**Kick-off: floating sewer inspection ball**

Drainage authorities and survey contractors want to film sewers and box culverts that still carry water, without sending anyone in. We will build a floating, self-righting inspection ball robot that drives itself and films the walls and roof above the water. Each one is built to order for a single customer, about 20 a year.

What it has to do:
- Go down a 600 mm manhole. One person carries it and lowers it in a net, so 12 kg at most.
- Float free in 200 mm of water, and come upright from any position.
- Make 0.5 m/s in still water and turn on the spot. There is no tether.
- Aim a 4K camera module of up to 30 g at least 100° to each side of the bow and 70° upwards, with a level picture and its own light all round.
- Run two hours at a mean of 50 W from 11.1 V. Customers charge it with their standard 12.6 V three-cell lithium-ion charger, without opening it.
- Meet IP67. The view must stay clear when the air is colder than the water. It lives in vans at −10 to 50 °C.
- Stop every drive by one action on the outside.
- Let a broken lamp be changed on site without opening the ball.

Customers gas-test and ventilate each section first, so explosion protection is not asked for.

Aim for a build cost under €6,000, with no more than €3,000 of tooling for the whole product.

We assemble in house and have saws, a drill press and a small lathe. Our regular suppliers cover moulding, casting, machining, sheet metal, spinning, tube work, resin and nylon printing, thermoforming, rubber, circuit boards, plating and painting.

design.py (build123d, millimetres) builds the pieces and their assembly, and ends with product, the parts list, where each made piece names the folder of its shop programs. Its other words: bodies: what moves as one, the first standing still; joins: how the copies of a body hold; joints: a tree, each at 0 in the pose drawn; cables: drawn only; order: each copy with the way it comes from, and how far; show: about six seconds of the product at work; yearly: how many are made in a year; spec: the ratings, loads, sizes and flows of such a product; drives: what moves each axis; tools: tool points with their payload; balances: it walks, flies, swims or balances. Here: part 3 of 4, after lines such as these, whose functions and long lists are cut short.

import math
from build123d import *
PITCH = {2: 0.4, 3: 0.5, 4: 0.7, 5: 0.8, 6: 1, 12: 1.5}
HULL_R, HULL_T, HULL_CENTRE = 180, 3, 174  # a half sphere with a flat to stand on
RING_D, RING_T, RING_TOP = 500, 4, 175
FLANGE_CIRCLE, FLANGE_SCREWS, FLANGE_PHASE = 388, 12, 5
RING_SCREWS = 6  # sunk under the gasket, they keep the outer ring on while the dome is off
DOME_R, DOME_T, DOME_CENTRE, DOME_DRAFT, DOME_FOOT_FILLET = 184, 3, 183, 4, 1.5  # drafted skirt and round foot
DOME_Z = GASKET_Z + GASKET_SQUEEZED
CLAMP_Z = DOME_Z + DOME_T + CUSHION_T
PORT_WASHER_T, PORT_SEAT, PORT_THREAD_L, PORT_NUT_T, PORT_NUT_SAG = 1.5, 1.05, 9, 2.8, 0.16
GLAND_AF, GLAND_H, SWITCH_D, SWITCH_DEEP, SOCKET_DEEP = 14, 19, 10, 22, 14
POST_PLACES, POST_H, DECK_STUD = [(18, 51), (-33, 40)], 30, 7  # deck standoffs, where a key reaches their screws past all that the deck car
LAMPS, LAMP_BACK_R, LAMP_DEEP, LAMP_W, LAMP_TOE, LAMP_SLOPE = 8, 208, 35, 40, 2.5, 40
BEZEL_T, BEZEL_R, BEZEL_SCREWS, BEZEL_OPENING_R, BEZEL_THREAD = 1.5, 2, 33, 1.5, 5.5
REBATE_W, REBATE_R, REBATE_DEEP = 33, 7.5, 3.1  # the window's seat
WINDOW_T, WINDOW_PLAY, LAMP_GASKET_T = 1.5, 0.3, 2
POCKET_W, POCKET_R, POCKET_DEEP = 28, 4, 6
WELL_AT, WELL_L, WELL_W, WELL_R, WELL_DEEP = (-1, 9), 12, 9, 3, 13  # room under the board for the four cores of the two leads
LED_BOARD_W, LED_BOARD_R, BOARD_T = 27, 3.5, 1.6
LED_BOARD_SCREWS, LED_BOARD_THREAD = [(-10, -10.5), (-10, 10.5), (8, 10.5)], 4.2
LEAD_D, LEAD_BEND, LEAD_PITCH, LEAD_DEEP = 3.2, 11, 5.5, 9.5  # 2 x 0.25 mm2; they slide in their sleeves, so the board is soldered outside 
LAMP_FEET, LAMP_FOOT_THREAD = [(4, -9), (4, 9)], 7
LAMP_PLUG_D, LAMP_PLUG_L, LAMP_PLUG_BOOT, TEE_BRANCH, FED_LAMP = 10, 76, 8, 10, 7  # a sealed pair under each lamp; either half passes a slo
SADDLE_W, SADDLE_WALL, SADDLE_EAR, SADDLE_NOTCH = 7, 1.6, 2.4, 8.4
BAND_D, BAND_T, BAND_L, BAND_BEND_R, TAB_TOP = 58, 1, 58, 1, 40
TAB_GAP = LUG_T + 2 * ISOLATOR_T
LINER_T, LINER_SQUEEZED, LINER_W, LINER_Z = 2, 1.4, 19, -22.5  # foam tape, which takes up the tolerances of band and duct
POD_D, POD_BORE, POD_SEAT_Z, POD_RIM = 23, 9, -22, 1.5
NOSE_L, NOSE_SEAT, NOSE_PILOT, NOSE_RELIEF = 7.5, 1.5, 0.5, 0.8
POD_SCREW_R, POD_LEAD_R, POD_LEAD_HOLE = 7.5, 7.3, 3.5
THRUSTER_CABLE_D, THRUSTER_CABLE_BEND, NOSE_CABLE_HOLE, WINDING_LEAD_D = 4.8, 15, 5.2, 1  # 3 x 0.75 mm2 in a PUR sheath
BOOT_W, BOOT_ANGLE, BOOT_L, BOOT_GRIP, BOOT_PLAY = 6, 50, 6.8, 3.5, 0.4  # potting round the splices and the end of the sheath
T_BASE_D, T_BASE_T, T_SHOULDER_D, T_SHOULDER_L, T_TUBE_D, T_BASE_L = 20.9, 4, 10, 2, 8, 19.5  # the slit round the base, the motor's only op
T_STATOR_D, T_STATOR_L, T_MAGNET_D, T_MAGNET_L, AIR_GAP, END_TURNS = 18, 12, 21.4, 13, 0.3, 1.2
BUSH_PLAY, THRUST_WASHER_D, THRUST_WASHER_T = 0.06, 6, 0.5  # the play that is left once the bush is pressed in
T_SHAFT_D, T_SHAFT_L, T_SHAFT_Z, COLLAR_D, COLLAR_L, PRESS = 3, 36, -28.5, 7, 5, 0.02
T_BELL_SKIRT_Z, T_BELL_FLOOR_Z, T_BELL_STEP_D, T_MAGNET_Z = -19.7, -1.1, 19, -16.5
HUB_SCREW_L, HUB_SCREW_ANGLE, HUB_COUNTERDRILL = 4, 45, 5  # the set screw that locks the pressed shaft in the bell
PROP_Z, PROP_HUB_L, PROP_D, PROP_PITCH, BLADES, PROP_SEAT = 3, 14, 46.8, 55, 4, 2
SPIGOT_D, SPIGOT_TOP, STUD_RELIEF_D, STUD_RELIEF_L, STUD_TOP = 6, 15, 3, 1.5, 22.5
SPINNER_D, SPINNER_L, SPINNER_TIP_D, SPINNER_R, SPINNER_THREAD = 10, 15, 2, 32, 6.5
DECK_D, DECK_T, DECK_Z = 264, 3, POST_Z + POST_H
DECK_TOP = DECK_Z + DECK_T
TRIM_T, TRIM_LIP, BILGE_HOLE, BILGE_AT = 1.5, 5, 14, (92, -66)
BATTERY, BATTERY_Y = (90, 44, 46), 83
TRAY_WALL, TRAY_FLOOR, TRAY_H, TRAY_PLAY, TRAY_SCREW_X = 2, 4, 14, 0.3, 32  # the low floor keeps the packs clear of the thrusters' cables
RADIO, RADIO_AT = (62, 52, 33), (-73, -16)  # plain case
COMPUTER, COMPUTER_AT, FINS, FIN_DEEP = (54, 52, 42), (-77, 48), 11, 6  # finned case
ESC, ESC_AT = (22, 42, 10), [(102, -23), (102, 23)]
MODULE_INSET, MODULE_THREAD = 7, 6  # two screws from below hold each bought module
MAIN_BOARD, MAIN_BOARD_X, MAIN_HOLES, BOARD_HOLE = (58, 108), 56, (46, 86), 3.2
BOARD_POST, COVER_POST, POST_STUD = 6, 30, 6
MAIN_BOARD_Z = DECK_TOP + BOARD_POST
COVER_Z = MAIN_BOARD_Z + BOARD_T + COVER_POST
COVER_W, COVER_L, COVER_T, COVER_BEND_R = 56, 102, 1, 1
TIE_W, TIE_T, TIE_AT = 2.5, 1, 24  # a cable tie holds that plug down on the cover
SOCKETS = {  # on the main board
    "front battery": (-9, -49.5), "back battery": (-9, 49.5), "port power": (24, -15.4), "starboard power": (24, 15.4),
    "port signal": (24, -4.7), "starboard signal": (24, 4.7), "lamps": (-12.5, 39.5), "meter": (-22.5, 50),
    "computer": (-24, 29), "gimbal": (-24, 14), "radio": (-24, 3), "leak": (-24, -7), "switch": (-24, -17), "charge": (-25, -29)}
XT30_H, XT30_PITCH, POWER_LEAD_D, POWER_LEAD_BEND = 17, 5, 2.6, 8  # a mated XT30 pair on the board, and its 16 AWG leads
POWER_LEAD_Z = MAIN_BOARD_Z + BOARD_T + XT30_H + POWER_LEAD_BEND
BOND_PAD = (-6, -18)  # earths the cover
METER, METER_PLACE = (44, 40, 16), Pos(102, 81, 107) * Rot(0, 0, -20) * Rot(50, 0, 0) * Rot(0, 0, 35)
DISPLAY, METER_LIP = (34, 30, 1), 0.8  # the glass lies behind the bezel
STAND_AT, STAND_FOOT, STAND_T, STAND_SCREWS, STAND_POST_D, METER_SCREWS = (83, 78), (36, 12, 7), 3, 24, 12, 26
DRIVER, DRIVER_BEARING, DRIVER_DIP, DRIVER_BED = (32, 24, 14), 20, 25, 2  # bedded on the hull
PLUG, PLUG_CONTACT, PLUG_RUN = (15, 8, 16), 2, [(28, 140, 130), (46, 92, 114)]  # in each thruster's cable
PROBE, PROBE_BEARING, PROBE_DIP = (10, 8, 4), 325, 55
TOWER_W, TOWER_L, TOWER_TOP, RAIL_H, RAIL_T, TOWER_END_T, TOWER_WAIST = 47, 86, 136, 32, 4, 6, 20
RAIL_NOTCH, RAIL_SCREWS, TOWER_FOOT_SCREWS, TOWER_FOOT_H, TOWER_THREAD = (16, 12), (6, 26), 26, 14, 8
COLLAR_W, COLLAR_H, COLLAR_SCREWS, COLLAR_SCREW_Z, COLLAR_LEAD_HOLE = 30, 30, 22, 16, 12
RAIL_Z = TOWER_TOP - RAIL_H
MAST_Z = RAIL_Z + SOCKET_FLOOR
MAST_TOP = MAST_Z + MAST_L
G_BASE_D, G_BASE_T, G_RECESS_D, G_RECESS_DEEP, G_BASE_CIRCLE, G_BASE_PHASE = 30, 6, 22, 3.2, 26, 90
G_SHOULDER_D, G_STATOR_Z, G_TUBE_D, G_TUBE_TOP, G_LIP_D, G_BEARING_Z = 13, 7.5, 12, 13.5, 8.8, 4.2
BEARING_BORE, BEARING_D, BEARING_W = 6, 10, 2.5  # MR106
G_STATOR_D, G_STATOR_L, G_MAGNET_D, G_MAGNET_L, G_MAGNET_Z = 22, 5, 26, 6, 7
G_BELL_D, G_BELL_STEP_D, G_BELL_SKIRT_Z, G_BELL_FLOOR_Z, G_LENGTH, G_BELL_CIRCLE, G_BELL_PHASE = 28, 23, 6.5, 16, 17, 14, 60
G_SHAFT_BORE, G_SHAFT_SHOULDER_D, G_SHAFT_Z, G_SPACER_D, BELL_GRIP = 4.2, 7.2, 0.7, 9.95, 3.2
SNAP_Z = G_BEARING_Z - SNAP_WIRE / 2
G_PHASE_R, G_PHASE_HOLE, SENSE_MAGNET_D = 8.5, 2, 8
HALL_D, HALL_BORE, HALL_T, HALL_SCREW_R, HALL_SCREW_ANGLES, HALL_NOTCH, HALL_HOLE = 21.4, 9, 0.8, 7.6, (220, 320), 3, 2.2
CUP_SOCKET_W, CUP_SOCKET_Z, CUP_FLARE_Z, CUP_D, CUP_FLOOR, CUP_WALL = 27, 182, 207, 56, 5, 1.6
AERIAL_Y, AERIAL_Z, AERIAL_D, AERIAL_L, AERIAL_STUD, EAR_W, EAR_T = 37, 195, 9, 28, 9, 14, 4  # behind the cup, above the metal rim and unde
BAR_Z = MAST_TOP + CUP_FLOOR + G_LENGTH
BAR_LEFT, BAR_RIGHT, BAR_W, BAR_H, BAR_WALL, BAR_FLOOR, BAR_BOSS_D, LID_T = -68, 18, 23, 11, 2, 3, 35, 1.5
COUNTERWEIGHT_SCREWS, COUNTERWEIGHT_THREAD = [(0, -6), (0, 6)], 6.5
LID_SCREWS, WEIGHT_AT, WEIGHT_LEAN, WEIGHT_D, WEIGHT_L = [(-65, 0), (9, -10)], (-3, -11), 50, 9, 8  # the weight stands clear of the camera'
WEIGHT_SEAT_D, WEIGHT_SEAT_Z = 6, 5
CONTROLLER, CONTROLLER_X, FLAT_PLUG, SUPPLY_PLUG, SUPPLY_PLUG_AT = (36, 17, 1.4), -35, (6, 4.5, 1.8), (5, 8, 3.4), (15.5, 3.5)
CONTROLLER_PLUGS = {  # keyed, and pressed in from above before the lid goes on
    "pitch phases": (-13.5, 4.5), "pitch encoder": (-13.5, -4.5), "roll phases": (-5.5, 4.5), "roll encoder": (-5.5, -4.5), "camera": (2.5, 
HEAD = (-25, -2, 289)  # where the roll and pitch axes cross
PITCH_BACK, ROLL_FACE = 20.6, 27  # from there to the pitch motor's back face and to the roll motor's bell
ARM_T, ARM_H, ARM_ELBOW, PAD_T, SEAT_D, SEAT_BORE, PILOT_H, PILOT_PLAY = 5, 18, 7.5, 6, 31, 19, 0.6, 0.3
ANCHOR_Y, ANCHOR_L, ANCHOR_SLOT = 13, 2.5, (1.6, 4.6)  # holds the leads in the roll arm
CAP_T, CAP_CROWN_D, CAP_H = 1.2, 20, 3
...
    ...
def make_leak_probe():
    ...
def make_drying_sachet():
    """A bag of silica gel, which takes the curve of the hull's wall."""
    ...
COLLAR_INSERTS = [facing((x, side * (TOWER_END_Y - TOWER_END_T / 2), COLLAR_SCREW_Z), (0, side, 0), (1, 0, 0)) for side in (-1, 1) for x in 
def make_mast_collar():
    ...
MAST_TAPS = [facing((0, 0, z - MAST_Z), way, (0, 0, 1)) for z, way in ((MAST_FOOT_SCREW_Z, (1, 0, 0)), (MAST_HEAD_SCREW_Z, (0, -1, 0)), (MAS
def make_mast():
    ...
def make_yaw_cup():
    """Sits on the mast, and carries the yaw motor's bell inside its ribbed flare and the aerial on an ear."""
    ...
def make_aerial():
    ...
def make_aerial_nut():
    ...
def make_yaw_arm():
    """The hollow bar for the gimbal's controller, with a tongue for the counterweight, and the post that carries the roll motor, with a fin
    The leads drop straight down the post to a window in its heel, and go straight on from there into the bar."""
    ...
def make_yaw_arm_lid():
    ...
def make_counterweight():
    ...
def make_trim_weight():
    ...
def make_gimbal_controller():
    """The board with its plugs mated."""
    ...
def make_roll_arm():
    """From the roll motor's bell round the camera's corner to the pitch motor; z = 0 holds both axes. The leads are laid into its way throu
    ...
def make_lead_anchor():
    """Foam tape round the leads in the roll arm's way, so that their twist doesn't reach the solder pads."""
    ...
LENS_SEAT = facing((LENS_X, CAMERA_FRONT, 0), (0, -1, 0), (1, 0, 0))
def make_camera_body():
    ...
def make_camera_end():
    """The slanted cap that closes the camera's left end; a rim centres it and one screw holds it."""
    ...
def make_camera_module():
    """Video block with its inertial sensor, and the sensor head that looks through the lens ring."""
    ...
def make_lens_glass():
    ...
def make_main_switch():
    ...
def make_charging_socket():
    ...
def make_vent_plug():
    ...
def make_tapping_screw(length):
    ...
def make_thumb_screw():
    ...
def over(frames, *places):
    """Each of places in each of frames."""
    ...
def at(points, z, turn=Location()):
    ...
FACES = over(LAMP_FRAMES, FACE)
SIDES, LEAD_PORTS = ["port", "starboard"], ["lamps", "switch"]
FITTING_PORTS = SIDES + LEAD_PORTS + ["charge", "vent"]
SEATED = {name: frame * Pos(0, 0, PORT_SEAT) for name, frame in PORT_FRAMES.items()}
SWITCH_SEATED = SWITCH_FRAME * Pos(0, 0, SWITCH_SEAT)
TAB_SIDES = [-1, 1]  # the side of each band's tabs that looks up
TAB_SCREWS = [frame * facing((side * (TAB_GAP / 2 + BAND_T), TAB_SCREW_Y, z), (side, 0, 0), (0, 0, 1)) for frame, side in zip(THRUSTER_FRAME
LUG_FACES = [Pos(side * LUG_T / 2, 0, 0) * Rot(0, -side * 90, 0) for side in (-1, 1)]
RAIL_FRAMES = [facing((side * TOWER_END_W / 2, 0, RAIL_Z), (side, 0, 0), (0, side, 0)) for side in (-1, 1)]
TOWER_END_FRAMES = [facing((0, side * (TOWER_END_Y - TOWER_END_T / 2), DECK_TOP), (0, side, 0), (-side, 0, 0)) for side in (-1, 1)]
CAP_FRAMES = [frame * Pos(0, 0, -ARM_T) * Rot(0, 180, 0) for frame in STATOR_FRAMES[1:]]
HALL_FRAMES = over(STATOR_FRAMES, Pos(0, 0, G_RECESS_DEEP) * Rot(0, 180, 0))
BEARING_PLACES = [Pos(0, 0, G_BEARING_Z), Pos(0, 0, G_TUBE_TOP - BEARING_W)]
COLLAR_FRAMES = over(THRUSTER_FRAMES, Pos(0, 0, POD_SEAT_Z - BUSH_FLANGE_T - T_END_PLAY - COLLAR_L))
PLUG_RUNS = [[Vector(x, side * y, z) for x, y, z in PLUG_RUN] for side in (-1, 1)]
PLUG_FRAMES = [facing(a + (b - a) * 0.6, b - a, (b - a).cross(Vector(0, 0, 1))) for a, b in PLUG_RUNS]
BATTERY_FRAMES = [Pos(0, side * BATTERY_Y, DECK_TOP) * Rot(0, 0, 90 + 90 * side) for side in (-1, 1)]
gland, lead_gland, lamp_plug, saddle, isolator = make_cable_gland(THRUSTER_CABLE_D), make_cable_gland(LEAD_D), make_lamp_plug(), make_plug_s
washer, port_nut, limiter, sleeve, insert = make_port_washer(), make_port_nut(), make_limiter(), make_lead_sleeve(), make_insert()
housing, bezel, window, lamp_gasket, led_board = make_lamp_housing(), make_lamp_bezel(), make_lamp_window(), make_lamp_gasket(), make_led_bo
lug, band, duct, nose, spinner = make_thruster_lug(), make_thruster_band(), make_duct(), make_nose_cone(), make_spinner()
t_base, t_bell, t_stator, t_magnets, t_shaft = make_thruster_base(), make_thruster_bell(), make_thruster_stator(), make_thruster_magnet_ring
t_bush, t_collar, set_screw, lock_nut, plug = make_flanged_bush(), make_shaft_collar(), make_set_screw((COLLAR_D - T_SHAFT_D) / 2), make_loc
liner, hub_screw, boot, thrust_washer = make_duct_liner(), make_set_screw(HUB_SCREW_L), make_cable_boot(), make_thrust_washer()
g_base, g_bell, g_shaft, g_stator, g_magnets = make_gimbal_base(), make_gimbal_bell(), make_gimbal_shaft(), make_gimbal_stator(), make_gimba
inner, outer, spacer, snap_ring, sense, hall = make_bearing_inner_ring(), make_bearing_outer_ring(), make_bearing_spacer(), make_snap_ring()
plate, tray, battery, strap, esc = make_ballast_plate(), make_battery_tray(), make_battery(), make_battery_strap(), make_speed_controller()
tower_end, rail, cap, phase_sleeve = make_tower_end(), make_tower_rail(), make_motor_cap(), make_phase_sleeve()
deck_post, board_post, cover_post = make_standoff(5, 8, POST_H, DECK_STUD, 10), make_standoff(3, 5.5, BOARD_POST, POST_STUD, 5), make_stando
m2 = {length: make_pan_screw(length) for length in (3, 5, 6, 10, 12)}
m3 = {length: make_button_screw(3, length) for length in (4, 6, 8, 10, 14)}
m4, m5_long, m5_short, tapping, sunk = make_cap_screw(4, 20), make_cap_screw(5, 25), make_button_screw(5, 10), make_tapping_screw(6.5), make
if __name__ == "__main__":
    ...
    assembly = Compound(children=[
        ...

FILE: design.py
        Pos(0, 0, DOME_Z) * make_dome(),  # Dome-1
        Pos(0, 0, DOME_Z + DOME_T) * make_dome_cushion(),  # Dome cushion-1
        Pos(0, 0, CLAMP_Z) * make_clamp_ring(),  # Clamp ring-1
        *[p * limiter for p in at(FLANGE_HOLES, RING_TOP)],  # Squeeze limiter
        *[p * m4 for p in at(FLANGE_HOLES, RING_TOP - RING_T, FLIP)],  # Flange screw
        Pos(0, 0, DOME_Z) * make_dome_bead(),  # Dome bead-1
        Pos(0, 0, RING_TOP) * make_flange_bead(),  # Flange bead-1
        *[SEATED[name] * gland for name in SIDES],  # Cable gland
        *[SEATED[name] * lead_gland for name in LEAD_PORTS],  # Lead gland
        SWITCH_SEATED * make_main_switch(),  # Main switch-1
        SEATED["charge"] * make_charging_socket(),  # Charging socket-1
        SEATED["vent"] * make_vent_plug(),  # Vent plug-1
        *[p * washer for p in over([*map(SEATED.get, FITTING_PORTS), SWITCH_SEATED], Pos(0, 0, -PORT_WASHER_T))],  # Sealing washer
        *[PORT_FRAMES[name] * Pos(0, 0, -HULL_T - PORT_NUT_SAG) * FLIP * port_nut for name in FITTING_PORTS],  # Fitting nut
        SWITCH_FRAME * Pos(0, 0, -RING_T) * FLIP * port_nut,  # Switch nut-1
        *[p * housing for p in LAMP_FRAMES],  # Lamp housing
        *[p * led_board for p in over(FACES, Pos(0, 0, -POCKET_DEEP))],  # LED board
        *[p * m2[5] for p in over(FACES, *at(LED_BOARD_SCREWS, BOARD_T - POCKET_DEEP))],  # LED board screw
        *[p * lamp_gasket for p in over(FACES, Pos(0, 0, -REBATE_DEEP))],  # Lamp gasket
        *[p * window for p in over(FACES, Pos(0, 0, -WINDOW_T))],  # Lamp window
        *[p * bezel for p in FACES],  # Lamp bezel
        *[p * m3[6] for p in over(FACES, *at(grid_of(BEZEL_SCREWS, BEZEL_SCREWS), BEZEL_T))],  # Bezel screw
        *[p * sleeve for p in over(LAMP_FRAMES, *LEAD_FRAMES)],  # Lead sleeve
        *[p * m3[10] for p in over(LAMP_FRAMES, *at(LAMP_FEET, -RING_T, FLIP))],  # Lamp screw
        *[p * m3[4] for p in over(LAMP_FRAMES, *SIDE_SCREWS)],  # Lamp side screw
        *[p * lamp_plug for p in LAMP_PLUG_FRAMES[:FED_LAMP]],  # Lamp plug
        LAMP_PLUG_FRAMES[FED_LAMP] * make_lamp_tee(),  # Lamp tee-1
        *[p * saddle for p in SADDLE_FRAMES],  # Plug saddle
        *[p * m3[6] for p in over(SADDLE_FRAMES, *at(SADDLE_HOLES, SADDLE_EAR))],  # Saddle screw
        *[p * band for p in THRUSTER_FRAMES],  # Thruster band
        *[p * m3[14] for p in TAB_SCREWS],  # Band screw
        *[p * lock_nut for p in over(TAB_SCREWS, Pos(0, 0, -TAB_GAP - 2 * BAND_T) * FLIP)],  # Band nut
        *[p * duct for p in THRUSTER_FRAMES],  # Duct
        *[p * liner for p in over(THRUSTER_FRAMES, Pos(0, 0, LINER_Z))],  # Duct liner
        *[p * nose for p in over(THRUSTER_FRAMES, Pos(0, 0, -BAND_L / 2))],  # Nose cone
        *[p * m2[12] for p in over(THRUSTER_FRAMES, *at(POD_SCREWS, -BAND_L / 2 - NOSE_SEAT, FLIP))],  # Pod screw
        *[p * t_base for p in over(THRUSTER_FRAMES, Pos(0, 0, POD_SEAT_Z))],  # Thruster base
        *[p * boot for p in over(THRUSTER_FRAMES, Pos(0, 0, POD_SEAT_Z))],  # Cable boot
        *[p * t_stator for p in over(THRUSTER_FRAMES, Pos(0, 0, POD_SEAT_Z + T_BASE_T + T_SHOULDER_L))],  # Thruster stator
        *[p * t_bush for p in over(THRUSTER_FRAMES, Pos(0, 0, POD_SEAT_Z) * FLIP, Pos(0, 0, POD_SEAT_Z + T_BASE_L))],  # Thruster bush
        *[p * t_bell for p in THRUSTER_FRAMES],  # Thruster bell
        *[p * t_magnets for p in over(THRUSTER_FRAMES, Pos(0, 0, T_MAGNET_Z))],  # Thruster rotor
        *[p * t_shaft for p in over(THRUSTER_FRAMES, Pos(0, 0, T_SHAFT_Z))],  # Thruster shaft
        *[p * thrust_washer for p in over(THRUSTER_FRAMES, Pos(0, 0, T_BELL_FLOOR_Z - THRUST_WASHER_T))],  # Thrust washer
        *[p * hub_screw for p in over(THRUSTER_FRAMES, HUB_SCREW_MOUTH * Pos(0, 0, HUB_SCREW_L - (POD_D - T_SHAFT_D) / 2))],  # Bell set screw
        *[p * t_collar for p in COLLAR_FRAMES],  # Shaft collar
        *[p * set_screw for p in over(COLLAR_FRAMES, SET_SCREW_SEAT)],  # Collar set screw
        *[p * plug for p in PLUG_FRAMES],  # Thruster plug
        THRUSTER_FRAMES[0] * Pos(0, 0, PROP_Z) * make_left_hand_propeller(),  # Left-hand propeller-1
        THRUSTER_FRAMES[1] * Pos(0, 0, PROP_Z) * make_right_hand_propeller(),  # Right-hand propeller-1
        *[p * m2[6] for p in over(THRUSTER_FRAMES, *at(POD_SCREWS, PROP_Z + PROP_SEAT))],  # Propeller screw
        *[p * spinner for p in over(THRUSTER_FRAMES, Pos(0, 0, PROP_Z + PROP_HUB_L))],  # Spinner
        Pos(0, 0, DECK_Z) * make_deck(),  # Deck-1
        Pos(0, 0, DECK_Z) * make_deck_trim(),  # Deck trim-1
        Pos(*BILGE_AT, DECK_Z) * make_deck_grommet(),  # Deck grommet-1
        *[p * m5_short for p in at(POST_HOLES, DECK_TOP)],  # Deck screw
        *[p * tray for p in BATTERY_FRAMES],  # Battery tray
        *[p * m3[6] for p in at(TRAY_HOLES, DECK_TOP + TRAY_WALL)],  # Tray screw
        *[p * battery for p in over(BATTERY_FRAMES, Pos(0, 0, TRAY_FLOOR))],  # Battery
        *[p * strap for p in over(BATTERY_FRAMES, Pos(0, 0, -DECK_T))],  # Battery strap
        Pos(*RADIO_AT, DECK_TOP) * make_radio(),  # Radio-1
        Pos(*COMPUTER_AT, DECK_TOP) * make_computer(),  # Computer-1
        *[p * esc for p in at(ESC_AT, DECK_TOP)],  # Speed controller
        *[p * m3[8] for p in at(MODULE_HOLES, DECK_Z, FLIP)],  # Module screw
        *[p * board_post for p in at(MAIN_POSTS, DECK_TOP)],  # Board standoff

        Pos(MAIN_BOARD_X, 0, MAIN_BOARD_Z) * make_main_board(),  # Main board-1
        *[p * m3[6] for p in at(CORNER_POSTS, MAIN_BOARD_Z + BOARD_T)],  # Board screw
        *[p * cover_post for p in at(COVER_POSTS, MAIN_BOARD_Z + BOARD_T)],  # Cover standoff
        Pos(MAIN_BOARD_X, 0, COVER_Z) * make_board_cover(),  # Board cover-1
        *[p * m3[6] for p in at(COVER_POSTS, COVER_Z + COVER_T)],  # Cover screw
        BOND_SEAT * Pos(0, 0, COVER_T) * m3[6],  # Bonding screw-1
        BOND_SEAT * FLIP * lock_nut,  # Bonding nut-1
        JACK_FRAME * make_barrel_plug(),  # Barrel plug-1
        JACK_FRAME * Pos(0, 0, TIE_AT) * make_plug_tie(),  # Plug tie-1
        Pos(*STAND_AT, DECK_TOP) * make_meter_stand(),  # Meter stand-1
        *[p * insert for p in at(STAND_HOLES, DECK_TOP, FLIP)],  # Stand insert
        *[p * m3[8] for p in at(STAND_HOLES, DECK_Z, FLIP)],  # Stand screw
        METER_PLACE * make_battery_meter(),  # Battery meter-1
        METER_PLACE * Pos(0, 0, METER[2] - METER_LIP) * make_meter_display(),  # Meter display-1
        *[p * m3[8] for p in over([METER_PLACE], *at(METER_HOLES, -STAND_T, FLIP))],  # Meter screw
        DRIVER_FRAME * make_driver_bed(),  # Driver bed-1
        DRIVER_FRAME * make_lamp_driver(),  # Lamp driver-1
        PROBE_FRAME * make_leak_probe(),  # Leak probe-1
        SACHET_FRAME * make_drying_sachet(),  # Drying sachet-1
        *[p * tower_end for p in TOWER_END_FRAMES],  # Tower end
        *[p * rail for p in RAIL_FRAMES],  # Tower rail
        *[p * m3[10] for p in over(RAIL_FRAMES, *at([(side * TOWER_END_Y, z) for side in (-1, 1) for z in RAIL_SCREWS], RAIL_T))],  # Rail screw
        *[p * m3[10] for p in at(TOWER_FEET, DECK_Z, FLIP)],  # Tower screw
        Pos(0, 0, RAIL_Z) * make_mast_collar(),  # Mast collar-1
        *[p * insert for p in over([Pos(0, 0, RAIL_Z)], *COLLAR_INSERTS)],  # Collar insert
        *[Pos(0, 0, RAIL_Z) * p * m3[10] for p in over(COLLAR_INSERTS, Pos(0, 0, TOWER_END_T))],  # Collar screw
        Pos(0, 0, MAST_Z) * make_mast(),  # Mast-1
        *[Pos(0, 0, MAST_Z) * tap * Pos(0, 0, w / 2) * m3[8] for tap, w in zip(MAST_TAPS, (COLLAR_W, CUP_SOCKET_W))],  # Mast screw
        Pos(0, 0, MAST_Z) * MAST_TAPS[2] * Pos(0, 0, CUP_SOCKET_W / 2) * make_thumb_screw(),  # Thumb screw-1
        Pos() * make_yaw_cup(),  # Yaw cup-1
        AERIAL_SEAT * make_aerial(),  # Aerial-1
        AERIAL_SEAT * Pos(0, 0, -EAR_T) * FLIP * make_aerial_nut(),  # Aerial nut-1
        *[p * g_base for p in STATOR_FRAMES[:2]],  # Gimbal base
        STATOR_FRAMES[2] * g_base,  # Pitch base-1
        *[p * g_stator for p in over(STATOR_FRAMES, Pos(0, 0, G_STATOR_Z))],  # Gimbal stator
        *[p * phase_sleeve for p in over(STATOR_FRAMES, Pos(0, -G_PHASE_R, G_RECESS_DEEP))],  # Phase sleeve
        *[p * outer for p in over(STATOR_FRAMES, *BEARING_PLACES)],  # Bearing outer ring
        *[p * inner for p in over(ROTOR_FRAMES, *BEARING_PLACES)],  # Bearing inner ring
        *[p * spacer for p in over(STATOR_FRAMES, Pos(0, 0, G_BEARING_Z + BEARING_W))],  # Bearing spacer
        *[p * g_shaft for p in ROTOR_FRAMES],  # Gimbal shaft
        *[p * snap_ring for p in over(ROTOR_FRAMES, Pos(0, 0, SNAP_Z))],  # Snap ring
        *[p * g_bell for p in ROTOR_FRAMES],  # Gimbal bell
        *[p * g_magnets for p in over(ROTOR_FRAMES, Pos(0, 0, G_MAGNET_Z))],  # Gimbal rotor
        *[p * sense for p in over(ROTOR_FRAMES, Pos(0, 0, G_SHAFT_Z))],  # Encoder magnet
        *[p * hall for p in HALL_FRAMES],  # Encoder board
        *[p * m2[3] for p in over(HALL_FRAMES, *at(HALL_HOLES, HALL_T))],  # Encoder screw
        *[p * m2[6] for p in over(ROTOR_FRAMES[:2], *at(G_BELL_HOLES, G_LENGTH + BELL_GRIP))],  # Bell screw
        *[p * m2[6] for p in over(ROTOR_FRAMES[2:], *at(G_BELL_HOLES, G_LENGTH + BELL_GRIP))],  # Camera screw
        *[p * m2[6] for p in over(STATOR_FRAMES[:1], *at(G_BASE_HOLES, -BAR_FLOOR, FLIP))],  # Yaw base screw
        GIMBAL * make_yaw_arm(),  # Yaw arm-1
        GIMBAL * COUNTERWEIGHT_SEAT * make_counterweight(),  # Counterweight-1
        *[p * sunk for p in over([GIMBAL * COUNTERWEIGHT_SEAT], *at(COUNTERWEIGHT_SCREWS, -BAR_FLOOR, FLIP))],  # Counterweight screw
        CONTROLLER_FRAME * make_gimbal_controller(),  # Gimbal controller-1
        GIMBAL * Pos(0, 0, BAR_Z + BAR_H) * make_yaw_arm_lid(),  # Yaw arm lid-1
        *[p * tapping for p in over([GIMBAL], *at(LID_SCREWS, BAR_Z + BAR_H + LID_T))],  # Lid screw
        GIMBAL * WEIGHT_SEAT * make_trim_weight(),  # Trim weight-1
        GIMBAL * WEIGHT_SEAT * Pos(0, 0, WEIGHT_SEAT_Z) * make_tapping_screw(9.5),  # Weight screw-1
        *[p * cap for p in CAP_FRAMES],  # Motor cap
        *[p * m2[10] for p in over(CAP_FRAMES, *at(G_BASE_HOLES, CAP_T))],  # Cap screw
        HEAD_FRAME * make_roll_arm(),  # Roll arm-1
        HEAD_FRAME * Pos(PITCH_BACK + ARM_T / 2, ANCHOR_Y, 0) * Rot(-90, 0, 0) * make_lead_anchor(),  # Lead anchor-1
        HEAD_FRAME * make_camera_body(),  # Camera body-1
        HEAD_FRAME * make_camera_module(),  # Camera module-1
        *[p * m2[5] for p in over([HEAD_FRAME], *at(MODULE_SCREWS, -CAMERA_H / 2, FLIP))],  # Camera module screw
        HEAD_FRAME * make_camera_end(),  # Camera end-1
        HEAD_FRAME * Pos(END_SCREW_X, 0, -CAMERA_H / 2) * FLIP * tapping,  # Camera end screw-1
        HEAD_FRAME * LENS_SEAT * make_lens_glass(),  # Lens glass-1
    ])


# ================================================================ cables, dressed along tidy runs
def spot(frame, x=0, y=0, z=0):
    return (frame * Pos(x, y, z)).position


def way(frame, x=0, y=0, z=1):
    return [round(v, 5) for v in spot(frame, x, y, z) - frame.position]


def on(body, frame, *points):
    return [(body, spot(frame, *point)) for point in points]


def fixed(*points):
    return on("hull", Location(), *points)


def cable(d, corners, bend=40, finish="black rubber"):
    """A cable along straight runs between corners, each rounded to bend or as far as its runs allow."""
    runs = [b[1] - a[1] for a, b in zip(corners, corners[1:])]
    half = [0, *(math.tan(math.radians(a.get_angle(b)) / 2) for a, b in zip(runs, runs[1:])), 0]
    marks = [(corners[0][0], corners[0][1], runs[0])]
    for k, (body, corner) in enumerate(corners[1:-1], 1):
        before, after = runs[k - 1], runs[k]
        radius = min(bend, before.length / (half[k - 1] + half[k] + 1e-9), after.length / (half[k] + half[k + 1] + 1e-9))
        middle = (before.normalized() + after.normalized()).normalized()
        bulge = (after.normalized() - before.normalized()) * (radius * (math.hypot(1, half[k]) - 1) * math.hypot(1, half[k]) / (2 * half[k] + 1e-9))
        marks += [(body, corner - before.normalized() * radius * half[k], before), *[(body, corner + bulge, middle)] * (half[k] > 0.6), (body, corner + after.normalized() * radius * half[k], after)]
    marks.append((corners[-1][0], corners[-1][1], runs[-1]))
    marks = [mark for mark, last in zip(marks, [None] + marks) if not last or (mark[1] - last[1]).length > 0.3]
    return {"d": d, "finish": finish, "through": [[body, [round(v, 2) for v in point], [round(v, 4) for v in run.normalized()]] for body, point, run in marks]}


def leads(d, corners, finishes=("red rubber", "black rubber"), bend=12):
    """Single cores that lie side by side along the same corners."""
    runs = [(b[1] - a[1]).normalized() for a, b in zip(corners, corners[1:])]
    cores = []
    for k, finish in enumerate(finishes):
        side = Plane(origin=(0, 0, 0), z_dir=runs[0]).from_local_coords(polar(0.52 * d / sin(180 / len(finishes)), k * 360 / len(finishes)))
        beside = []
        for (body, corner), before, after in zip(corners, runs[:1] + runs, runs + runs[-1:]):
            lean = side.dot(after) / (1 + before.dot(after))
            beside.append((body, corner + side - before * lean))
            side -= (before + after) * lean
        cores.append(cable(d, beside, bend, finish))
    return cores


def round_hull(r, bearing, z):
    return fixed((*polar(r, bearing), z))


def through_port(name, *heights):
    return on("hull", PORT_FRAMES[name], *[(0, 0, z) for z in heights])


def from_socket(name, z):
    x, y = SOCKETS[name]
    return fixed((MAIN_BOARD_X + x, y, MAIN_BOARD_Z + BOARD_T), (MAIN_BOARD_X + x, y, z))


def power_lead(name, dx, dy, finish, *corners):
    """One core from a pin of an XT30: it bends only above the mated pair."""
    pin = [(body, point + Vector(dx, dy)) for body, point in from_socket(name, POWER_LEAD_Z)]
    return cable(POWER_LEAD_D, pin + fixed(*corners), POWER_LEAD_BEND, finish)


def lamp_lead(k, which, *lengths):
    return on("hull", LAMP_FRAMES[k % LAMPS] * LEAD_FRAMES[which], *[(0, 0, z) for z in lengths])


def at_plug(k, *lengths):
    return on("hull", LAMP_PLUG_FRAMES[k % LAMPS], *[(0, 0, z) for z in lengths])


LAMP_END, PLUG_END = WELL_AT[1] - LAMP_W / 2, LAMP_PLUG_L / 2 - LAMP_PLUG_BOOT


def lamp_leads(k):
    """Both go down through the next slot: the inner one back to the plug under this lamp, the outer one on to that under the next."""
    onward = round_hull(226.5, LAMP_BEARINGS[k] + 18.8, RING_TOP - 11) + round_hull(233, LAMP_BEARINGS[k] + 180 / LAMPS, RING_TOP - 11)
    return [cable(LEAD_D, lamp_lead(k, 0, LAMP_END, 36) + at_plug(k, 56, PLUG_END), LEAD_BEND),
            cable(LEAD_D, lamp_lead(k, 1, LAMP_END, 40) + onward + at_plug(k + 1, -52, -PLUG_END), LEAD_BEND)]


def thruster_cable(k, *inside):
    side = 2 * k - 1
    coils, splice, ahead = on("hull", THRUSTER_FRAMES[k], *[(0, POD_LEAD_R, z) for z in (POD_SEAT_Z + T_BASE_T + T_SHOULDER_L - END_TURNS, POD_SEAT_Z - BOOT_L + BOOT_GRIP, -47)])
    end = (ESC_AT[k][0], ESC_AT[k][1] + side * 15)
    plug, socket = on("hull", PLUG_FRAMES[k], (0, 0, -PLUG_CONTACT), (0, 0, PLUG_CONTACT))
    outside = [splice, ahead] + fixed((-62, side * 170, 72), (-48, side * 220, 136))
    return [*leads(WINDING_LEAD_D, [coils, splice], ["copper"] * 3),
            cable(THRUSTER_CABLE_D, outside + through_port(SIDES[k], 42, -28) + fixed(PLUG_RUNS[k][0]) + [plug], THRUSTER_CABLE_BEND),
            cable(THRUSTER_CABLE_D, [socket] + fixed(PLUG_RUNS[k][1], *inside, (*end, 110), (*end, DECK_TOP + ESC[2])), THRUSTER_CABLE_BEND)]


WAY_X, WAY_Y, POST_Y = PITCH_BACK + ARM_T / 2, ROLL_FACE - PAD_T / 2, ROLL_FACE + G_LENGTH + ARM_T / 2  # middles of the cable ways
BAR_WAY_Z = BAR_Z + BAR_FLOOR + 5.6
PHASE_Z, HALL_Z, HALL_PAD_R = G_STATOR_Z - END_TURNS, G_RECESS_DEEP - HALL_T, 7.6


def roll_arm_way(x, z):
    """From the pitch motor round the elbow and through the roll shaft, x and z off its axis."""
    return on("roll link", HEAD_FRAME, (WAY_X, WAY_Y - 6, 2 * z), (WAY_X - 6, WAY_Y, 2 * z), (x, WAY_Y, z)) + on("yaw link", HEAD_FRAME, (x, POST_Y, z))


def from_camera(x, z):
    return on("camera", HEAD_FRAME, (MODULE_X[1], 0, 2 * z)) + on("roll link", HEAD_FRAME, (WAY_X, 0, 2 * z)) + roll_arm_way(x, z)


def down_the_post(x):
    return on("yaw link", HEAD_FRAME, (x, POST_Y, -22), (x, POST_Y, BAR_WAY_Z - HEAD[2]), (x, 7 - HEAD[1], BAR_WAY_Z - HEAD[2]))


def to_controller(name):
    return on("yaw link", CONTROLLER_FRAME, *[(*CONTROLLER_PLUGS[name], z) for z in (BAR_WAY_Z - BAR_Z - BAR_FLOOR, CONTROLLER[2] + FLAT_PLUG[2])])


def signals(corners):
    return leads(SIGNAL_D, corners, ["red rubber", "black rubber", "white rubber", "green rubber"], WIRE_BEND)


def phases(corners):
    return leads(FINE_D, corners, ["red rubber", "yellow rubber", "blue rubber"], WIRE_BEND)


WITH_SIGNAL = ["red rubber", "black rubber", "white rubber"]
XT30_POLES = [(XT30_PITCH / 2, "red rubber"), (-XT30_PITCH / 2, "black rubber")]
SUPPLY_Z = CONTROLLER[2] + SUPPLY_PLUG[2] / 2
CABLES = [
    cable(LEAD_D, on("hull", DRIVER_FRAME, (-DRIVER[0] / 2, 0, 6), (-45, 0, 10)) + round_hull(142, 340, 128) + through_port("lamps", -36, 36)
          + on("hull", LAMP_PLUG_FRAMES[FED_LAMP], (TEE_BRANCH + LEAD_BEND, 0, 0), (TEE_BRANCH - LAMP_PLUG_BOOT, 0, 0)), LEAD_BEND),
    *[lead for k in range(LAMPS) for lead in lamp_leads(k)],
    *thruster_cable(0),
    *thruster_cable(1, (56, 52, 112)),
    *[power_lead(name + " battery", off, 0, finish, *[(x, side * (BATTERY_Y + off), POWER_LEAD_Z) for x in (64 + off, BATTERY[0] / 2)])
      for name, side in (("front", -1), ("back", 1)) for off, finish in XT30_POLES],
    *[power_lead(name + " power", 0, side * off, finish, *[(101, side * (15 + off), z) for z in (POWER_LEAD_Z, DECK_TOP + ESC[2])])
      for name, side in zip(SIDES, (-1, 1)) for off, finish in XT30_POLES],
    *[cable(1.6, from_socket(name + " signal", 83) + fixed((109, y, 83), (109, y, DECK_TOP + ESC[2])), 8) for name, y in zip(SIDES, (-6, 6))],
    *leads(1.6, from_socket("lamps", 92) + fixed((92, 24, 92)) + on("hull", DRIVER_FRAME, (2, 0, 34), (2, 0, DRIVER[2])), WITH_SIGNAL),
    *leads(1.2, from_socket("meter", 80) + fixed((52, 56, 80)) + on("hull", METER_PLACE, (-METER[0] / 2 - 12, 0, 8), (-METER[0] / 2, 0, 8))),
    cable(3.5, on("hull", JACK_FRAME, (0, 0, 0), (0, 0, -14)) + fixed((42, 66, 118), (68, 88, 118), (68, 96, 98), (BATTERY[0] / 2, 96, 98)), 11),
    cable(1.2, on("hull", BOND_SEAT, (0, 0, -5), (0, 0, -13)) + fixed((MAIN_BOARD_X + BOND_PAD[0], BOND_PAD[1], COVER_Z - 20), (MAIN_BOARD_X + BOND_PAD[0], BOND_PAD[1], MAIN_BOARD_Z + BOARD_T)), 6, "green rubber"),
    cable(2.6, from_socket("computer", 84) + fixed((COMPUTER_AT[0] + COMPUTER[0] / 2, SOCKETS["computer"][1], 84)), 9),
    cable(2.2, from_socket("radio", 82) + fixed((RADIO_AT[0] + RADIO[0] / 2, 0, 82)), 9),
    cable(3, fixed((-70, RADIO_AT[1] + RADIO[1] / 2, 80), (-70, COMPUTER_AT[1] - COMPUTER[1] / 2, 80))),
    cable(1.8, on("hull", AERIAL_SEAT, (0, 0, -AERIAL_STUD), (0, 0, -35)) + fixed((-58, -2, 135), (-58, -2, DECK_TOP + RADIO[2])), 20),
    cable(1.6, from_socket("leak", 92) + fixed((92, -26, 92), (*BILGE_AT, 88), (*BILGE_AT, 52)) + on("hull", PROBE_FRAME, (0, 0, 16), (0, 0, PROBE[2])), 6),
    cable(LEAD_D, from_socket("switch", 88) + fixed((-33, -17, 88), (-36, 50, 126)) + through_port("switch", -42, 36)
          + on("hull", SWITCH_SEATED, (0, -30, 3 - SWITCH_DEEP), (0, -SWITCH_D / 2, 3 - SWITCH_DEEP)), LEAD_BEND),
    *leads(1.6, from_socket("charge", 86) + fixed((-31, -29, 86), (-40, -62, 122)) + through_port("charge", -42, PORT_SEAT - SOCKET_DEEP)),
    *leads(WIRE_D, from_socket("gimbal", 88) + fixed((-0.6, 0, 88), (-0.6, 0, MAST_TOP)) + on("yaw link", CONTROLLER_FRAME, (-0.6 - CONTROLLER_X, 0, SUPPLY_Z), (CONTROLLER[0] / 2, SUPPLY_PLUG_AT[1], SUPPLY_Z)), WITH_SIGNAL, 4.5),
    cable(COAX_D, from_camera(1.4, 0.25) + down_the_post(4.5) + on("yaw link", GIMBAL, (1.2, 0, BAR_WAY_Z))
          + fixed((1.2, 0, MAST_TOP), (1.2, 0, 93), (-24, 33, 86), (COMPUTER_AT[0] + COMPUTER[0] / 2, 33, 86)), WIRE_BEND),
    *signals(from_camera(0.5, -0.25) + down_the_post(2.8) + to_controller("camera")),
    *phases(on("roll link", STATOR_FRAMES[2], (0, -G_PHASE_R, PHASE_Z), (0, -G_PHASE_R, -ARM_T / 2)) + roll_arm_way(-0.7, 0.8) + down_the_post(-4) + to_controller("pitch phases")),
    *signals(on("roll link", STATOR_FRAMES[2], (0, HALL_PAD_R, HALL_Z), (0, HALL_PAD_R, -ARM_T / 2)) + roll_arm_way(-0.7, -0.8) + down_the_post(-2.4) + to_controller("pitch encoder")),
    *phases(on("yaw link", STATOR_FRAMES[1], (0, -G_PHASE_R, PHASE_Z), (0, -G_PHASE_R, -ARM_T / 2)) + down_the_post(-0.7) + to_controller("roll phases")),
    *signals(on("yaw link", STATOR_FRAMES[1], (0, HALL_PAD_R, HALL_Z), (0, HALL_PAD_R, -ARM_T / 2)) + down_the_post(1) + to_controller("roll encoder")),
    *phases(on("yaw link", STATOR_FRAMES[0], (0, -G_PHASE_R, PHASE_Z), (0, -G_PHASE_R, BAR_Z - BAR_WAY_Z)) + to_controller("yaw phases")),
    *signals(on("yaw link", STATOR_FRAMES[0], (0, HALL_PAD_R, HALL_Z), (0, HALL_PAD_R, BAR_Z - BAR_WAY_Z), (-6, -12, BAR_Z - BAR_WAY_Z)) + to_controller("yaw encoder")),
]


# ================================================================ order of assembly
UP, DOWN = [0, 0, 1], [0, 0, -1]


def copies(name, count, unit=0):
    """The names of the count copies that belong to unit number unit."""
    return [f"{name}-{unit * count + k + 1}" for k in range(count)]


def one(name, unit=0):
    return f"{name}-{unit + 1}"


def put(names, source=None, travel=25):
    return {"put": [names] if isinstance(names, str) else names} | ({"from": source, "travel": travel} if source else {})


def laid(name, how):
    return {"put": [name], "in_place": how}


def group(name, *steps):
    return {"group": name, "steps": list(steps)}


def lamp_steps(k):
    out = way(FACES[k])
    return group(f"lamp {k + 1}", put(one("Lamp housing", k)), *[put(name, way(LAMP_FRAMES[k], 0, 1, 0)) for name in copies("Lead sleeve", 2, k)], put(one("LED board", k), out), put(copies("LED board screw", 3, k), out),
                 put(one("Lamp gasket", k), out), put(one("Lamp window", k), out), put(one("Lamp bezel", k), out), put(copies("Bezel screw", 4, k), out),
                 *[put(name, way(LAMP_FRAMES[k] * seat)) for name, seat in zip(copies("Lamp side screw", 2, k), SIDE_SCREWS)])


LAMP_PLUGS = copies("Lamp plug", LAMPS - 1) + ["Lamp tee-1"]


PROPELLERS = ["Left-hand propeller-1", "Right-hand propeller-1"]


def thruster_steps(k):
    aft, fore, frame = [1, 0, 0], [-1, 0, 0], THRUSTER_FRAMES[k]
    front_bush, rear_bush = copies("Thruster bush", 2, k)
    return [group(f"thruster rotor {k + 1}", put(one("Thruster bell", k)), put(one("Thruster rotor", k), fore), put(one("Thruster shaft", k), fore, 35), put(one("Bell set screw", k), way(frame * HUB_SCREW_MOUTH)),
                  put(one("Thrust washer", k), fore, 35)),
            group(f"thruster motor {k + 1}", put(one("Thruster base", k)), put(front_bush, fore), put(rear_bush, aft), put(one("Thruster stator", k), aft), laid(one("Cable boot", k), "poured"),
                  put(f"@thruster rotor {k + 1}", aft, 35), put(one("Shaft collar", k), fore), put(one("Collar set screw", k), way(frame, 1, 0, 0))),
            group(f"thruster {k + 1}", put(one("Duct", k)), put(f"@thruster motor {k + 1}", aft, 60), put(one("Nose cone", k), fore), put(copies("Pod screw", 2, k), fore), put(PROPELLERS[k], aft, 30),
                  put(copies("Propeller screw", 2, k), aft, 30), put(one("Spinner", k), aft), laid(one("Duct liner", k), "wound"), put(one("Thruster band", k), aft, 70)),
            *[put(name, way(frame * face, z=-1), 5) for name, face in zip(copies("Lug isolator", 2, k), LUG_FACES)],
            put(f"@thruster {k + 1}", way(frame, 0, -1, 0), 40), put(copies("Band screw", 4, k), way(frame, TAB_SIDES[k], 0, 0), 16), put(copies("Band nut", 4, k), way(frame, -TAB_SIDES[k], 0, 0), 10)]


AXES = ["yaw", "roll", "pitch"]
BASES = ["Gimbal base-1", "Gimbal base-2", "Pitch base-1"]


def motor_steps(k):
    front, back = way(STATOR_FRAMES[k]), way(STATOR_FRAMES[k], z=-1)
    first, second = zip(copies("Bearing outer ring", 2, k), copies("Bearing inner ring", 2, k))
    return [group(f"{AXES[k]} rotor", put(one("Gimbal bell", k)), put(one("Gimbal rotor", k), back), put(one("Gimbal shaft", k), back)),
            group(f"{AXES[k]} motor", put(BASES[k]), put(one("Phase sleeve", k), front), put(list(first), front), put(one("Bearing spacer", k), front), put(list(second), front), put(one("Gimbal stator", k), front),
                  put(f"@{AXES[k]} rotor", front), put(one("Snap ring", k), back), put(one("Encoder magnet", k), back), put(one("Encoder board", k), back),
                  put(copies("Encoder screw", 2, k), back))]


LEFT, RIGHT, AHEAD, BEHIND = way(GIMBAL, -1, 0, 0), way(GIMBAL, 1, 0, 0), way(GIMBAL, 0, -1, 0), way(GIMBAL, 0, 1, 0)
FITTINGS = copies("Cable gland", 2) + copies("Lead gland", 2) + ["Charging socket-1", "Vent plug-1"]
ORDER = [
    put("Hull-1"), put("Keel plate-1", UP, 190), *[put(one("Thruster lug", k), way(THRUSTER_FRAMES[k], 0, -1, 0)) for k in range(2)],
    put("Ballast plate-1", UP, 190), put("Ballast plate-2", UP, 190), put("Ballast cap-1", UP, 190), put(copies("Ballast screw", 3), UP, 190), put(copies("Deck standoff", 4), UP, 190),
    put("Leak probe-1", way(PROBE_FRAME)), laid("Driver bed-1", "poured"), put("Lamp driver-1", way(DRIVER_FRAME)),
    group("tower", put("Mast collar-1"), put(copies("Collar insert", 2), [0, -1, 0]), put(copies("Collar insert", 2, 1), [0, 1, 0]), put("Tower end-1", [0, -1, 0]), put(copies("Collar screw", 2), [0, -1, 0]),
          put("Tower end-2", [0, 1, 0]), put(copies("Collar screw", 2, 1), [0, 1, 0]), put("Tower rail-1", [-1, 0, 0]), put(copies("Rail screw", 4), [-1, 0, 0]),
          put("Tower rail-2", [1, 0, 0]), put(copies("Rail screw", 4, 1), [1, 0, 0])),
    group("meter", put(["Battery meter-1", "Meter display-1"]), put("Meter stand-1", way(METER_PLACE, z=-1)), put(copies("Meter screw", 2), way(METER_PLACE, z=-1), 10),
          put(copies("Stand insert", 2), DOWN)),
    group("cover", put("Board cover-1"), put("Bonding screw-1", UP), put("Bonding nut-1", DOWN), put("Barrel plug-1", UP), laid("Plug tie-1", "tied")),
    group("deck", put("Deck-1"), laid("Deck trim-1", "wound"),  # pushed on round the edge
          put("Deck grommet-1", UP), put(copies("Board standoff", len(MAIN_POSTS)), UP), put("Main board-1", UP, 30), put(copies("Board screw", 4), UP),
          put(copies("Cover standoff", 3), UP, 45), put("@tower", UP), put(copies("Tower screw", 4), DOWN), put(["Radio-1", "Computer-1", *copies("Speed controller", 2)], UP, 50),
          put(copies("Module screw", 8), DOWN), put("@meter", UP, 60), put(copies("Stand screw", 2), DOWN), put(copies("Battery tray", 2), UP), put(copies("Tray screw", 4), UP),
          put(copies("Battery", 2), UP, 50), laid("Battery strap-1", "tied"), laid("Battery strap-2", "tied"), put("@cover", UP, 15), put(copies("Cover screw", 3), UP)),
    put("@deck", UP, 140), put(copies("Deck screw", 4), UP, 130),
    *[step for k in range(3) for step in motor_steps(k)],
    group("camera", put("Camera body-1"), put("Lens glass-1", AHEAD), put("@pitch motor", RIGHT), put(copies("Camera screw", 3), LEFT, 45), put("Camera module-1", LEFT, 40),
          put(copies("Camera module screw", 2), DOWN), put("Camera end-1", LEFT), put("Camera end screw-1", DOWN)),
    # The leads are threaded through each shaft with their crimped contacts bare, and clipped into their plugs in the bar; each cap, and the lid, closes after them.
    group("head", put("Roll arm-1"), put("@roll motor", BEHIND), put(copies("Bell screw", 3, 1), AHEAD), put("@camera", LEFT, 60), laid("Lead anchor-1", "wound"),
          put("Motor cap-2", RIGHT), put(copies("Cap screw", 3, 1), RIGHT)),
    group("bar", put("Yaw arm-1"), put("Counterweight-1", UP), put(copies("Counterweight screw", 2), DOWN), put("Gimbal controller-1", UP)),
    group("gimbal", put("Yaw cup-1"), put("@yaw motor", UP), put(copies("Bell screw", 3), DOWN, 40), put("Aerial-1", UP), put("Aerial nut-1", DOWN),
          put("Mast-1", DOWN, 30), put("Mast screw-2", [0, -1, 0]), put("Thumb screw-1", [-1, 0, 0]), put("@bar", UP), put(copies("Yaw base screw", 3), UP),
          put("@head", AHEAD, 60), put("Motor cap-1", BEHIND), put(copies("Cap screw", 3), BEHIND),
          {"put": ["Yaw arm lid-1"], "path": [[0, 0, 8], [50 * v for v in AHEAD]]}, put(copies("Lid screw", 2), UP),
          put("Trim weight-1", way(GIMBAL * WEIGHT_SEAT)), put("Weight screw-1", way(GIMBAL * WEIGHT_SEAT))),
    put("@gimbal", UP, 100), {"put": ["Mast screw-1"], "path": [[25, 0, 0], [0, 0, 80]]},
    *[lamp_steps(k) for k in range(LAMPS)],
    group("ring", put("Outer ring-1"), *[step for k in range(LAMPS) for step in (put(f"@lamp {k + 1}", UP), put(copies("Lamp screw", 2, k), DOWN))],
          put(LAMP_PLUGS, DOWN), put(copies("Plug saddle", 2 * LAMPS), DOWN), put(copies("Saddle screw", 4 * LAMPS), DOWN),
          put(one("Sealing washer", len(FITTING_PORTS)), UP), put("Main switch-1", UP), put("Switch nut-1", DOWN)),
    put("@ring", DOWN, 210), put(copies("Ring screw", RING_SCREWS), UP), put(copies("Squeeze limiter", FLANGE_SCREWS), UP), laid("Flange bead-1", "poured"),
    *[step for k, name in enumerate(FITTING_PORTS) for step in (put(one("Sealing washer", k), way(PORT_FRAMES[name]), 8), put(FITTINGS[k], way(PORT_FRAMES[name]), 26), put(one("Fitting nut", k), way(PORT_FRAMES[name], z=-1), 22))],
    *thruster_steps(0), *thruster_steps(1), *[put(one("Thruster plug", k), UP, 80) for k in range(2)],
    put("Drying sachet-1", way(SACHET_FRAME)), put("Hull gasket-1", UP, 150), put("Dome-1", UP, 150), put("Dome cushion-1", UP, 190), put("Clamp ring-1", UP, 190),
    *[{"put": [one("Flange screw", k)], "path": [[0, 0, -30], [x / 2, y / 2, 0]]} for k, (x, y) in enumerate(FLANGE_HOLES)], laid("Dome bead-1", "poured"),
]


# ================================================================ the product
def made(folder, material, finish, **more):
    return {"folder": folder, "material": material, "finish": finish, **more}


def bought(name, material, finish, grams, **more):
    return {"bought": name, "material": material, "finish": finish, "grams": grams, **more}


def stainless(standard):
    return {"bought": standard, "material": "stainless steel 316", "finish": "stainless steel"}


def black(standard):
    return {"bought": standard, "finish": "blackened steel"}


def thread(d, start, end, male=False):
    return {"male": male, "d": d, "pitch": PITCH[d], "from": list(start), "to": list(end)}

def tapped(d, holes, z, deep):
    return [thread(d, (x, y, z), (x, y, z + deep)) for x, y in holes]


def standoff(d, across, length, stud, deep, grams):
    return bought(f"nickel-plated brass standoff M{d} x {length} with a stud of {stud}", "brass", "nickel", grams,
                  threads=[thread(d, (0, 0, 0), (0, 0, -stud), True), thread(d, (0, 0, length), (0, 0, length - deep))])


def stator_side(k):
    return [BASES[k], one("Gimbal stator", k), one("Phase sleeve", k), one("Bearing spacer", k), one("Encoder board", k), *copies("Bearing outer ring", 2, k), *copies("Encoder screw", 2, k)]


def rotor_side(k):
    return [one(name, k) for name in ("Gimbal bell", "Gimbal rotor", "Gimbal shaft", "Snap ring", "Encoder magnet")] + copies("Bearing inner ring", 2, k)


def thruster_rotor(k):
    return [one(name, k) for name in ("Thruster bell", "Thruster rotor", "Thruster shaft", "Thrust washer", "Bell set screw", "Shaft collar", "Collar set screw", "Spinner")] + [PROPELLERS[k]] + copies("Propeller screw", 2, k)


AL_CUT, AL_SHEET, NYLON = "aluminium 6061-T6", "aluminium 5052-H32", "PA12"
PORT_THREAD = [thread(12, (0, 0, 0), (0, 0, -PORT_THREAD_L), True)]
NUT_THREAD = [thread(12, (0, 0, 0), (0, 0, PORT_NUT_T))]
FITTING_GREY = "#c9c4b4 plastic"  # plastic fittings make no galvanic cell with the hull
THRUSTER_MOTOR = "frameless brushless outrunner motor 1812, 700 KV, 11.1 V 10 A, epoxy-coated to run flooded, sensorless"
GIMBAL_MOTOR = "frameless brushless gimbal motor 2205, 12 V 1 A, 0.04 N m, 5.6 ohm"
GIMBAL_BEARING = "ball bearing MR106, 6 x 10 x 2.5"
METER_UNIT = "battery meter with LCD, 8 to 30 V, 0.1 W"

product = {
    "name": "Floating self-righting sewer inspection ball robot, a boat with two thrusters",
    "yearly": 20,
    "pieces": {
        "Hull": made("hull", AL_SHEET, "#2b2a29 paint"),
        "Keel plate": made("keel_plate", AL_SHEET, "#2b2a29 paint"),
        "Thruster lug": made("thruster_lug", AL_SHEET, "#8d9094 paint"),
        "Lug isolator": made("lug_isolator", NYLON, "#8d9094 plastic"),
        "Ballast plate": made("ballast_plate", "mild steel S235", "zinc steel"),
        "Ballast cap": made("ballast_cap", "mild steel S235", "zinc steel"),
        "Ballast screw": {"bought": "ISO4762 M5x25"},
        "Deck standoff": standoff(5, 8, POST_H, DECK_STUD, 10, 14),
        "Outer ring": made("outer_ring", AL_SHEET, "anodised aluminium"),
        "Ring screw": stainless("ISO10642 M3x8"),
        "Hull gasket": made("hull_gasket", "foam", "black rubber"),
        "Dome": made("dome", "PC", "clear"),
        "Dome cushion": made("dome_cushion", "silicone", "#c9b06e plastic"),
        "Clamp ring": made("clamp_ring", AL_CUT, "anodised aluminium"),
        "Squeeze limiter": bought("spacer sleeve 4.3 x 6 x 11, stainless", "stainless steel 316", "stainless steel", 1.2),
        "Flange screw": stainless("ISO4762 M4x20") | {"finish": "#35363a paint"},
        "Dome bead": bought("neutral-cure silicone sealant, amber, from a cartridge", "silicone", "#d9cc9a plastic", 22),
        "Flange bead": bought("neutral-cure silicone sealant, white, from a cartridge", "silicone", "#e6e4de plastic", 9),
        "Cable gland": bought("polyamide cable gland M12 x 1.5, long thread, cable 3 to 6.5 mm, IP68", "PA6", FITTING_GREY, 4, threads=PORT_THREAD),
        "Lead gland": bought("polyamide cable gland M12 x 1.5, long thread, cable 2 to 5 mm, IP68", "PA6", FITTING_GREY, 4, threads=PORT_THREAD),
        "Main switch": bought("latching stop and main push button switch M12 x 1.5, 24 V 2 A, IP68, potted on a two-core lead", "stainless steel 316", "stainless steel", 12, threads=PORT_THREAD),
        "Charging socket": bought("sealed polyamide charging socket with screw cap, M12 x 1.5, 2 pins, 30 V 4 A, IP68", "PA6", FITTING_GREY, 6, threads=PORT_THREAD),
        "Vent plug": bought("polyamide pressure relief valve, opens at 0.2 bar, with vacuum test port, M12 x 1.5, IP68", "PA6", FITTING_GREY, 3, threads=PORT_THREAD),
        "Sealing washer": bought("flat sealing washer 12 x 17 x 1.5", "rubber EPDM", "black rubber", 0.2),
        "Fitting nut": bought("polyamide gland locknut M12 x 1.5", "PA6", FITTING_GREY, 0.3, threads=NUT_THREAD),
        "Switch nut": bought("stainless panel nut M12 x 1.5", "stainless steel 316", "stainless steel", 1.7, threads=NUT_THREAD),
        "Lamp housing": made("lamp_housing", AL_CUT, "anodised aluminium"),
        "LED board": made("led_board", "FR4", "white plastic"),
        "LED board screw": stainless("ISO7045 M2x5"),
        "Lamp gasket": made("lamp_gasket", "silicone", "white plastic"),
        "Lamp window": made("lamp_window", "acrylic", "clear"),
        "Lamp bezel": made("lamp_bezel", AL_SHEET, "anodised aluminium"),
        "Bezel screw": stainless("ISO7380 M3x6"),
        "Lead sleeve": bought("barbed silicone cable sleeve grommet, bore 3.2, hole 4.5", "silicone", "white plastic", 0.18),
        "Lamp screw": stainless("ISO7380 M3x10"),
        "Lamp side screw": stainless("ISO7380 M3x4"),
        "Lamp plug": bought("keyed two-pole in-line plug and socket, moulded on their leads, 30 V 3 A, IP68", "TPE", "black rubber", 7),
        "Lamp tee": bought("keyed two-pole tee with plug and socket, moulded on their leads, 30 V 3 A, IP68", "TPE", "black rubber", 8),
        "Plug saddle": made("plug_saddle", NYLON, "black plastic"),
        "Saddle screw": stainless("ISO7380 M3x6"),
        "Thruster band": made("thruster_band", "stainless steel 316", "stainless steel"),
        "Band screw": stainless("ISO7380 M3x14"),
        "Band nut": stainless("ISO10511 M3"),
        "Duct": made("duct", NYLON, "#6fb61e plastic"),
        "Duct liner": bought("self-adhesive closed-cell EPDM foam tape 19 x 2, cut to length", "foam", "black rubber", 0.9),
        "Nose cone": made("nose_cone", NYLON, "#6fb61e plastic"),
        "Pod screw": stainless("ISO7045 M2x12"),
        "Thruster base": made("thruster_base", AL_CUT, "black anodised"),
        "Cable boot": bought("epoxy potting resin, from a cartridge", "resin", "black plastic", 0.45),
        "Thruster stator": bought(THRUSTER_MOTOR, "copper on silicon steel", "dark green paint", 19),
        "Thruster rotor": bought(THRUSTER_MOTOR, "NdFeB magnets in a steel ring, epoxy-coated", "black paint", 8.5),
        "Thruster bush": bought("flanged plain bush 3 x 4.5 x 5, flange 7.5, bore 3.06 once pressed in, to run under water", "PEEK", "dark grey plastic", 0.09),
        "Thruster bell": made("thruster_bell", AL_CUT, "black anodised", threads=[thread(4, (0, 0, SPIGOT_TOP + STUD_RELIEF_L), (0, 0, STUD_TOP), True)]),
        "Thruster shaft": stainless("ISO2338 3x36"),
        "Thrust washer": bought("stainless shim ring 3 x 6 x 0.5, DIN 988", "stainless steel 316", "stainless steel", 0.08),
        "Bell set screw": stainless("ISO4026 M2x4"),
        "Shaft collar": bought("shaft collar 3 x 7 x 5, tapped M2, stainless", "stainless steel 316", "stainless steel", 1.2, threads=[thread(2, SET_SCREW_SEAT.position, (T_SHAFT_D / 2, 0, COLLAR_L / 2))]),
        "Collar set screw": stainless("ISO4026 M2x2"),
        "Thruster plug": bought("keyed three-pole in-line plug and socket, 15 A", "PA6", "white plastic", 4),
        "Left-hand propeller": made("left_hand_propeller", NYLON, "#6fb61e plastic"),
        "Right-hand propeller": made("right_hand_propeller", NYLON, "#6fb61e plastic"),
        "Propeller screw": stainless("ISO7045 M2x6"),
        "Spinner": made("spinner", AL_CUT, "red anodised", threads=[thread(4, (0, 0, 0), (0, 0, SPINNER_THREAD))]),
        "Deck": made("deck", AL_SHEET, "black anodised"),
        "Deck trim": bought("rubber edge trim channel for 3 mm plate, cut to length", "rubber EPDM", "black rubber", 26),
        "Deck grommet": bought("rubber grommet, hole 14, bore 10, for 3 mm plate", "rubber EPDM", "black rubber", 0.9),
        "Deck screw": {"bought": "ISO7380 M5x10"},
        "Battery tray": made("battery_tray", NYLON, "black plastic"),
        "Tray screw": {"bought": "ISO7380 M3x6"},
        "Battery": bought("lithium-ion battery pack 11.1 V 6 Ah, 20 A, with protection board and thermistor", "lithium-ion cells in shrink film", "#2a4fc4 plastic", 381),
        "Battery strap": bought("releasable nylon cable tie 4.8 wide, 250 long", "PA6", "white plastic", 1.5),
        "Radio": bought("video and control radio 12 V 4 W", "ABS", "black plastic", 110, threads=tapped(3, module_holes(RADIO), 0, MODULE_THREAD)),
        "Computer": bought("fanless recording computer with inertial sensor, 12 V 8 W", "aluminium", "#34363b paint", 170, threads=tapped(3, module_holes(COMPUTER), 0, MODULE_THREAD)),
        "Speed controller": bought("reversible brushless speed controller (ESC) 7 to 17 V 30 A, with phase current limit, set to 10 A, and stall cut-out", "aluminium", "black anodised", 28, threads=tapped(3, module_holes(ESC), 0, MODULE_THREAD)),
        "Module screw": {"bought": "ISO7380 M3x8"},
        "Board standoff": standoff(3, 5.5, BOARD_POST, POST_STUD, 5, 1.4),
        "Main board": made("main_board", "FR4", "green plastic"),
        "Board screw": {"bought": "ISO7380 M3x6"},
        "Cover standoff": standoff(3, 5.5, COVER_POST, POST_STUD, 6, 6.7),
        "Board cover": made("board_cover", "stainless steel 316", "stainless steel"),
        "Cover screw": stainless("ISO7380 M3x6"),
        "Bonding screw": stainless("ISO7380 M3x6"),
        "Bonding nut": stainless("ISO10511 M3"),
        "Barrel plug": bought("moulded DC barrel plug 5.5 x 2.1 on a two-core lead", "PVC", "black plastic", 4),
        "Plug tie": bought("nylon cable tie 2.5 wide, 100 long", "PA6", "white plastic", 0.3),
        "Meter stand": made("meter_stand", NYLON, "black plastic"),
        "Stand insert": {"bought": "INSERT M3x4"},
        "Stand screw": {"bought": "ISO7380 M3x8"},
        "Battery meter": bought(METER_UNIT, "ABS", "white plastic", 22, threads=tapped(3, METER_HOLES, 0, MODULE_THREAD)),
        "Meter display": bought(METER_UNIT, "glass", "#5d6340 plastic", 2),
        "Meter screw": {"bought": "ISO7380 M3x8"},
        "Driver bed": bought("heat-conducting silicone adhesive, from a tube", "silicone", "dark grey plastic", 3),
        "Lamp driver": bought("potted step-up LED driver, 9 to 14 V in, 24 V 1.5 A out, dimmable", "aluminium", "black anodised", 24),
        "Leak probe": bought("water leak sensor probe 3.3 V", "ABS", "blue plastic", 1),
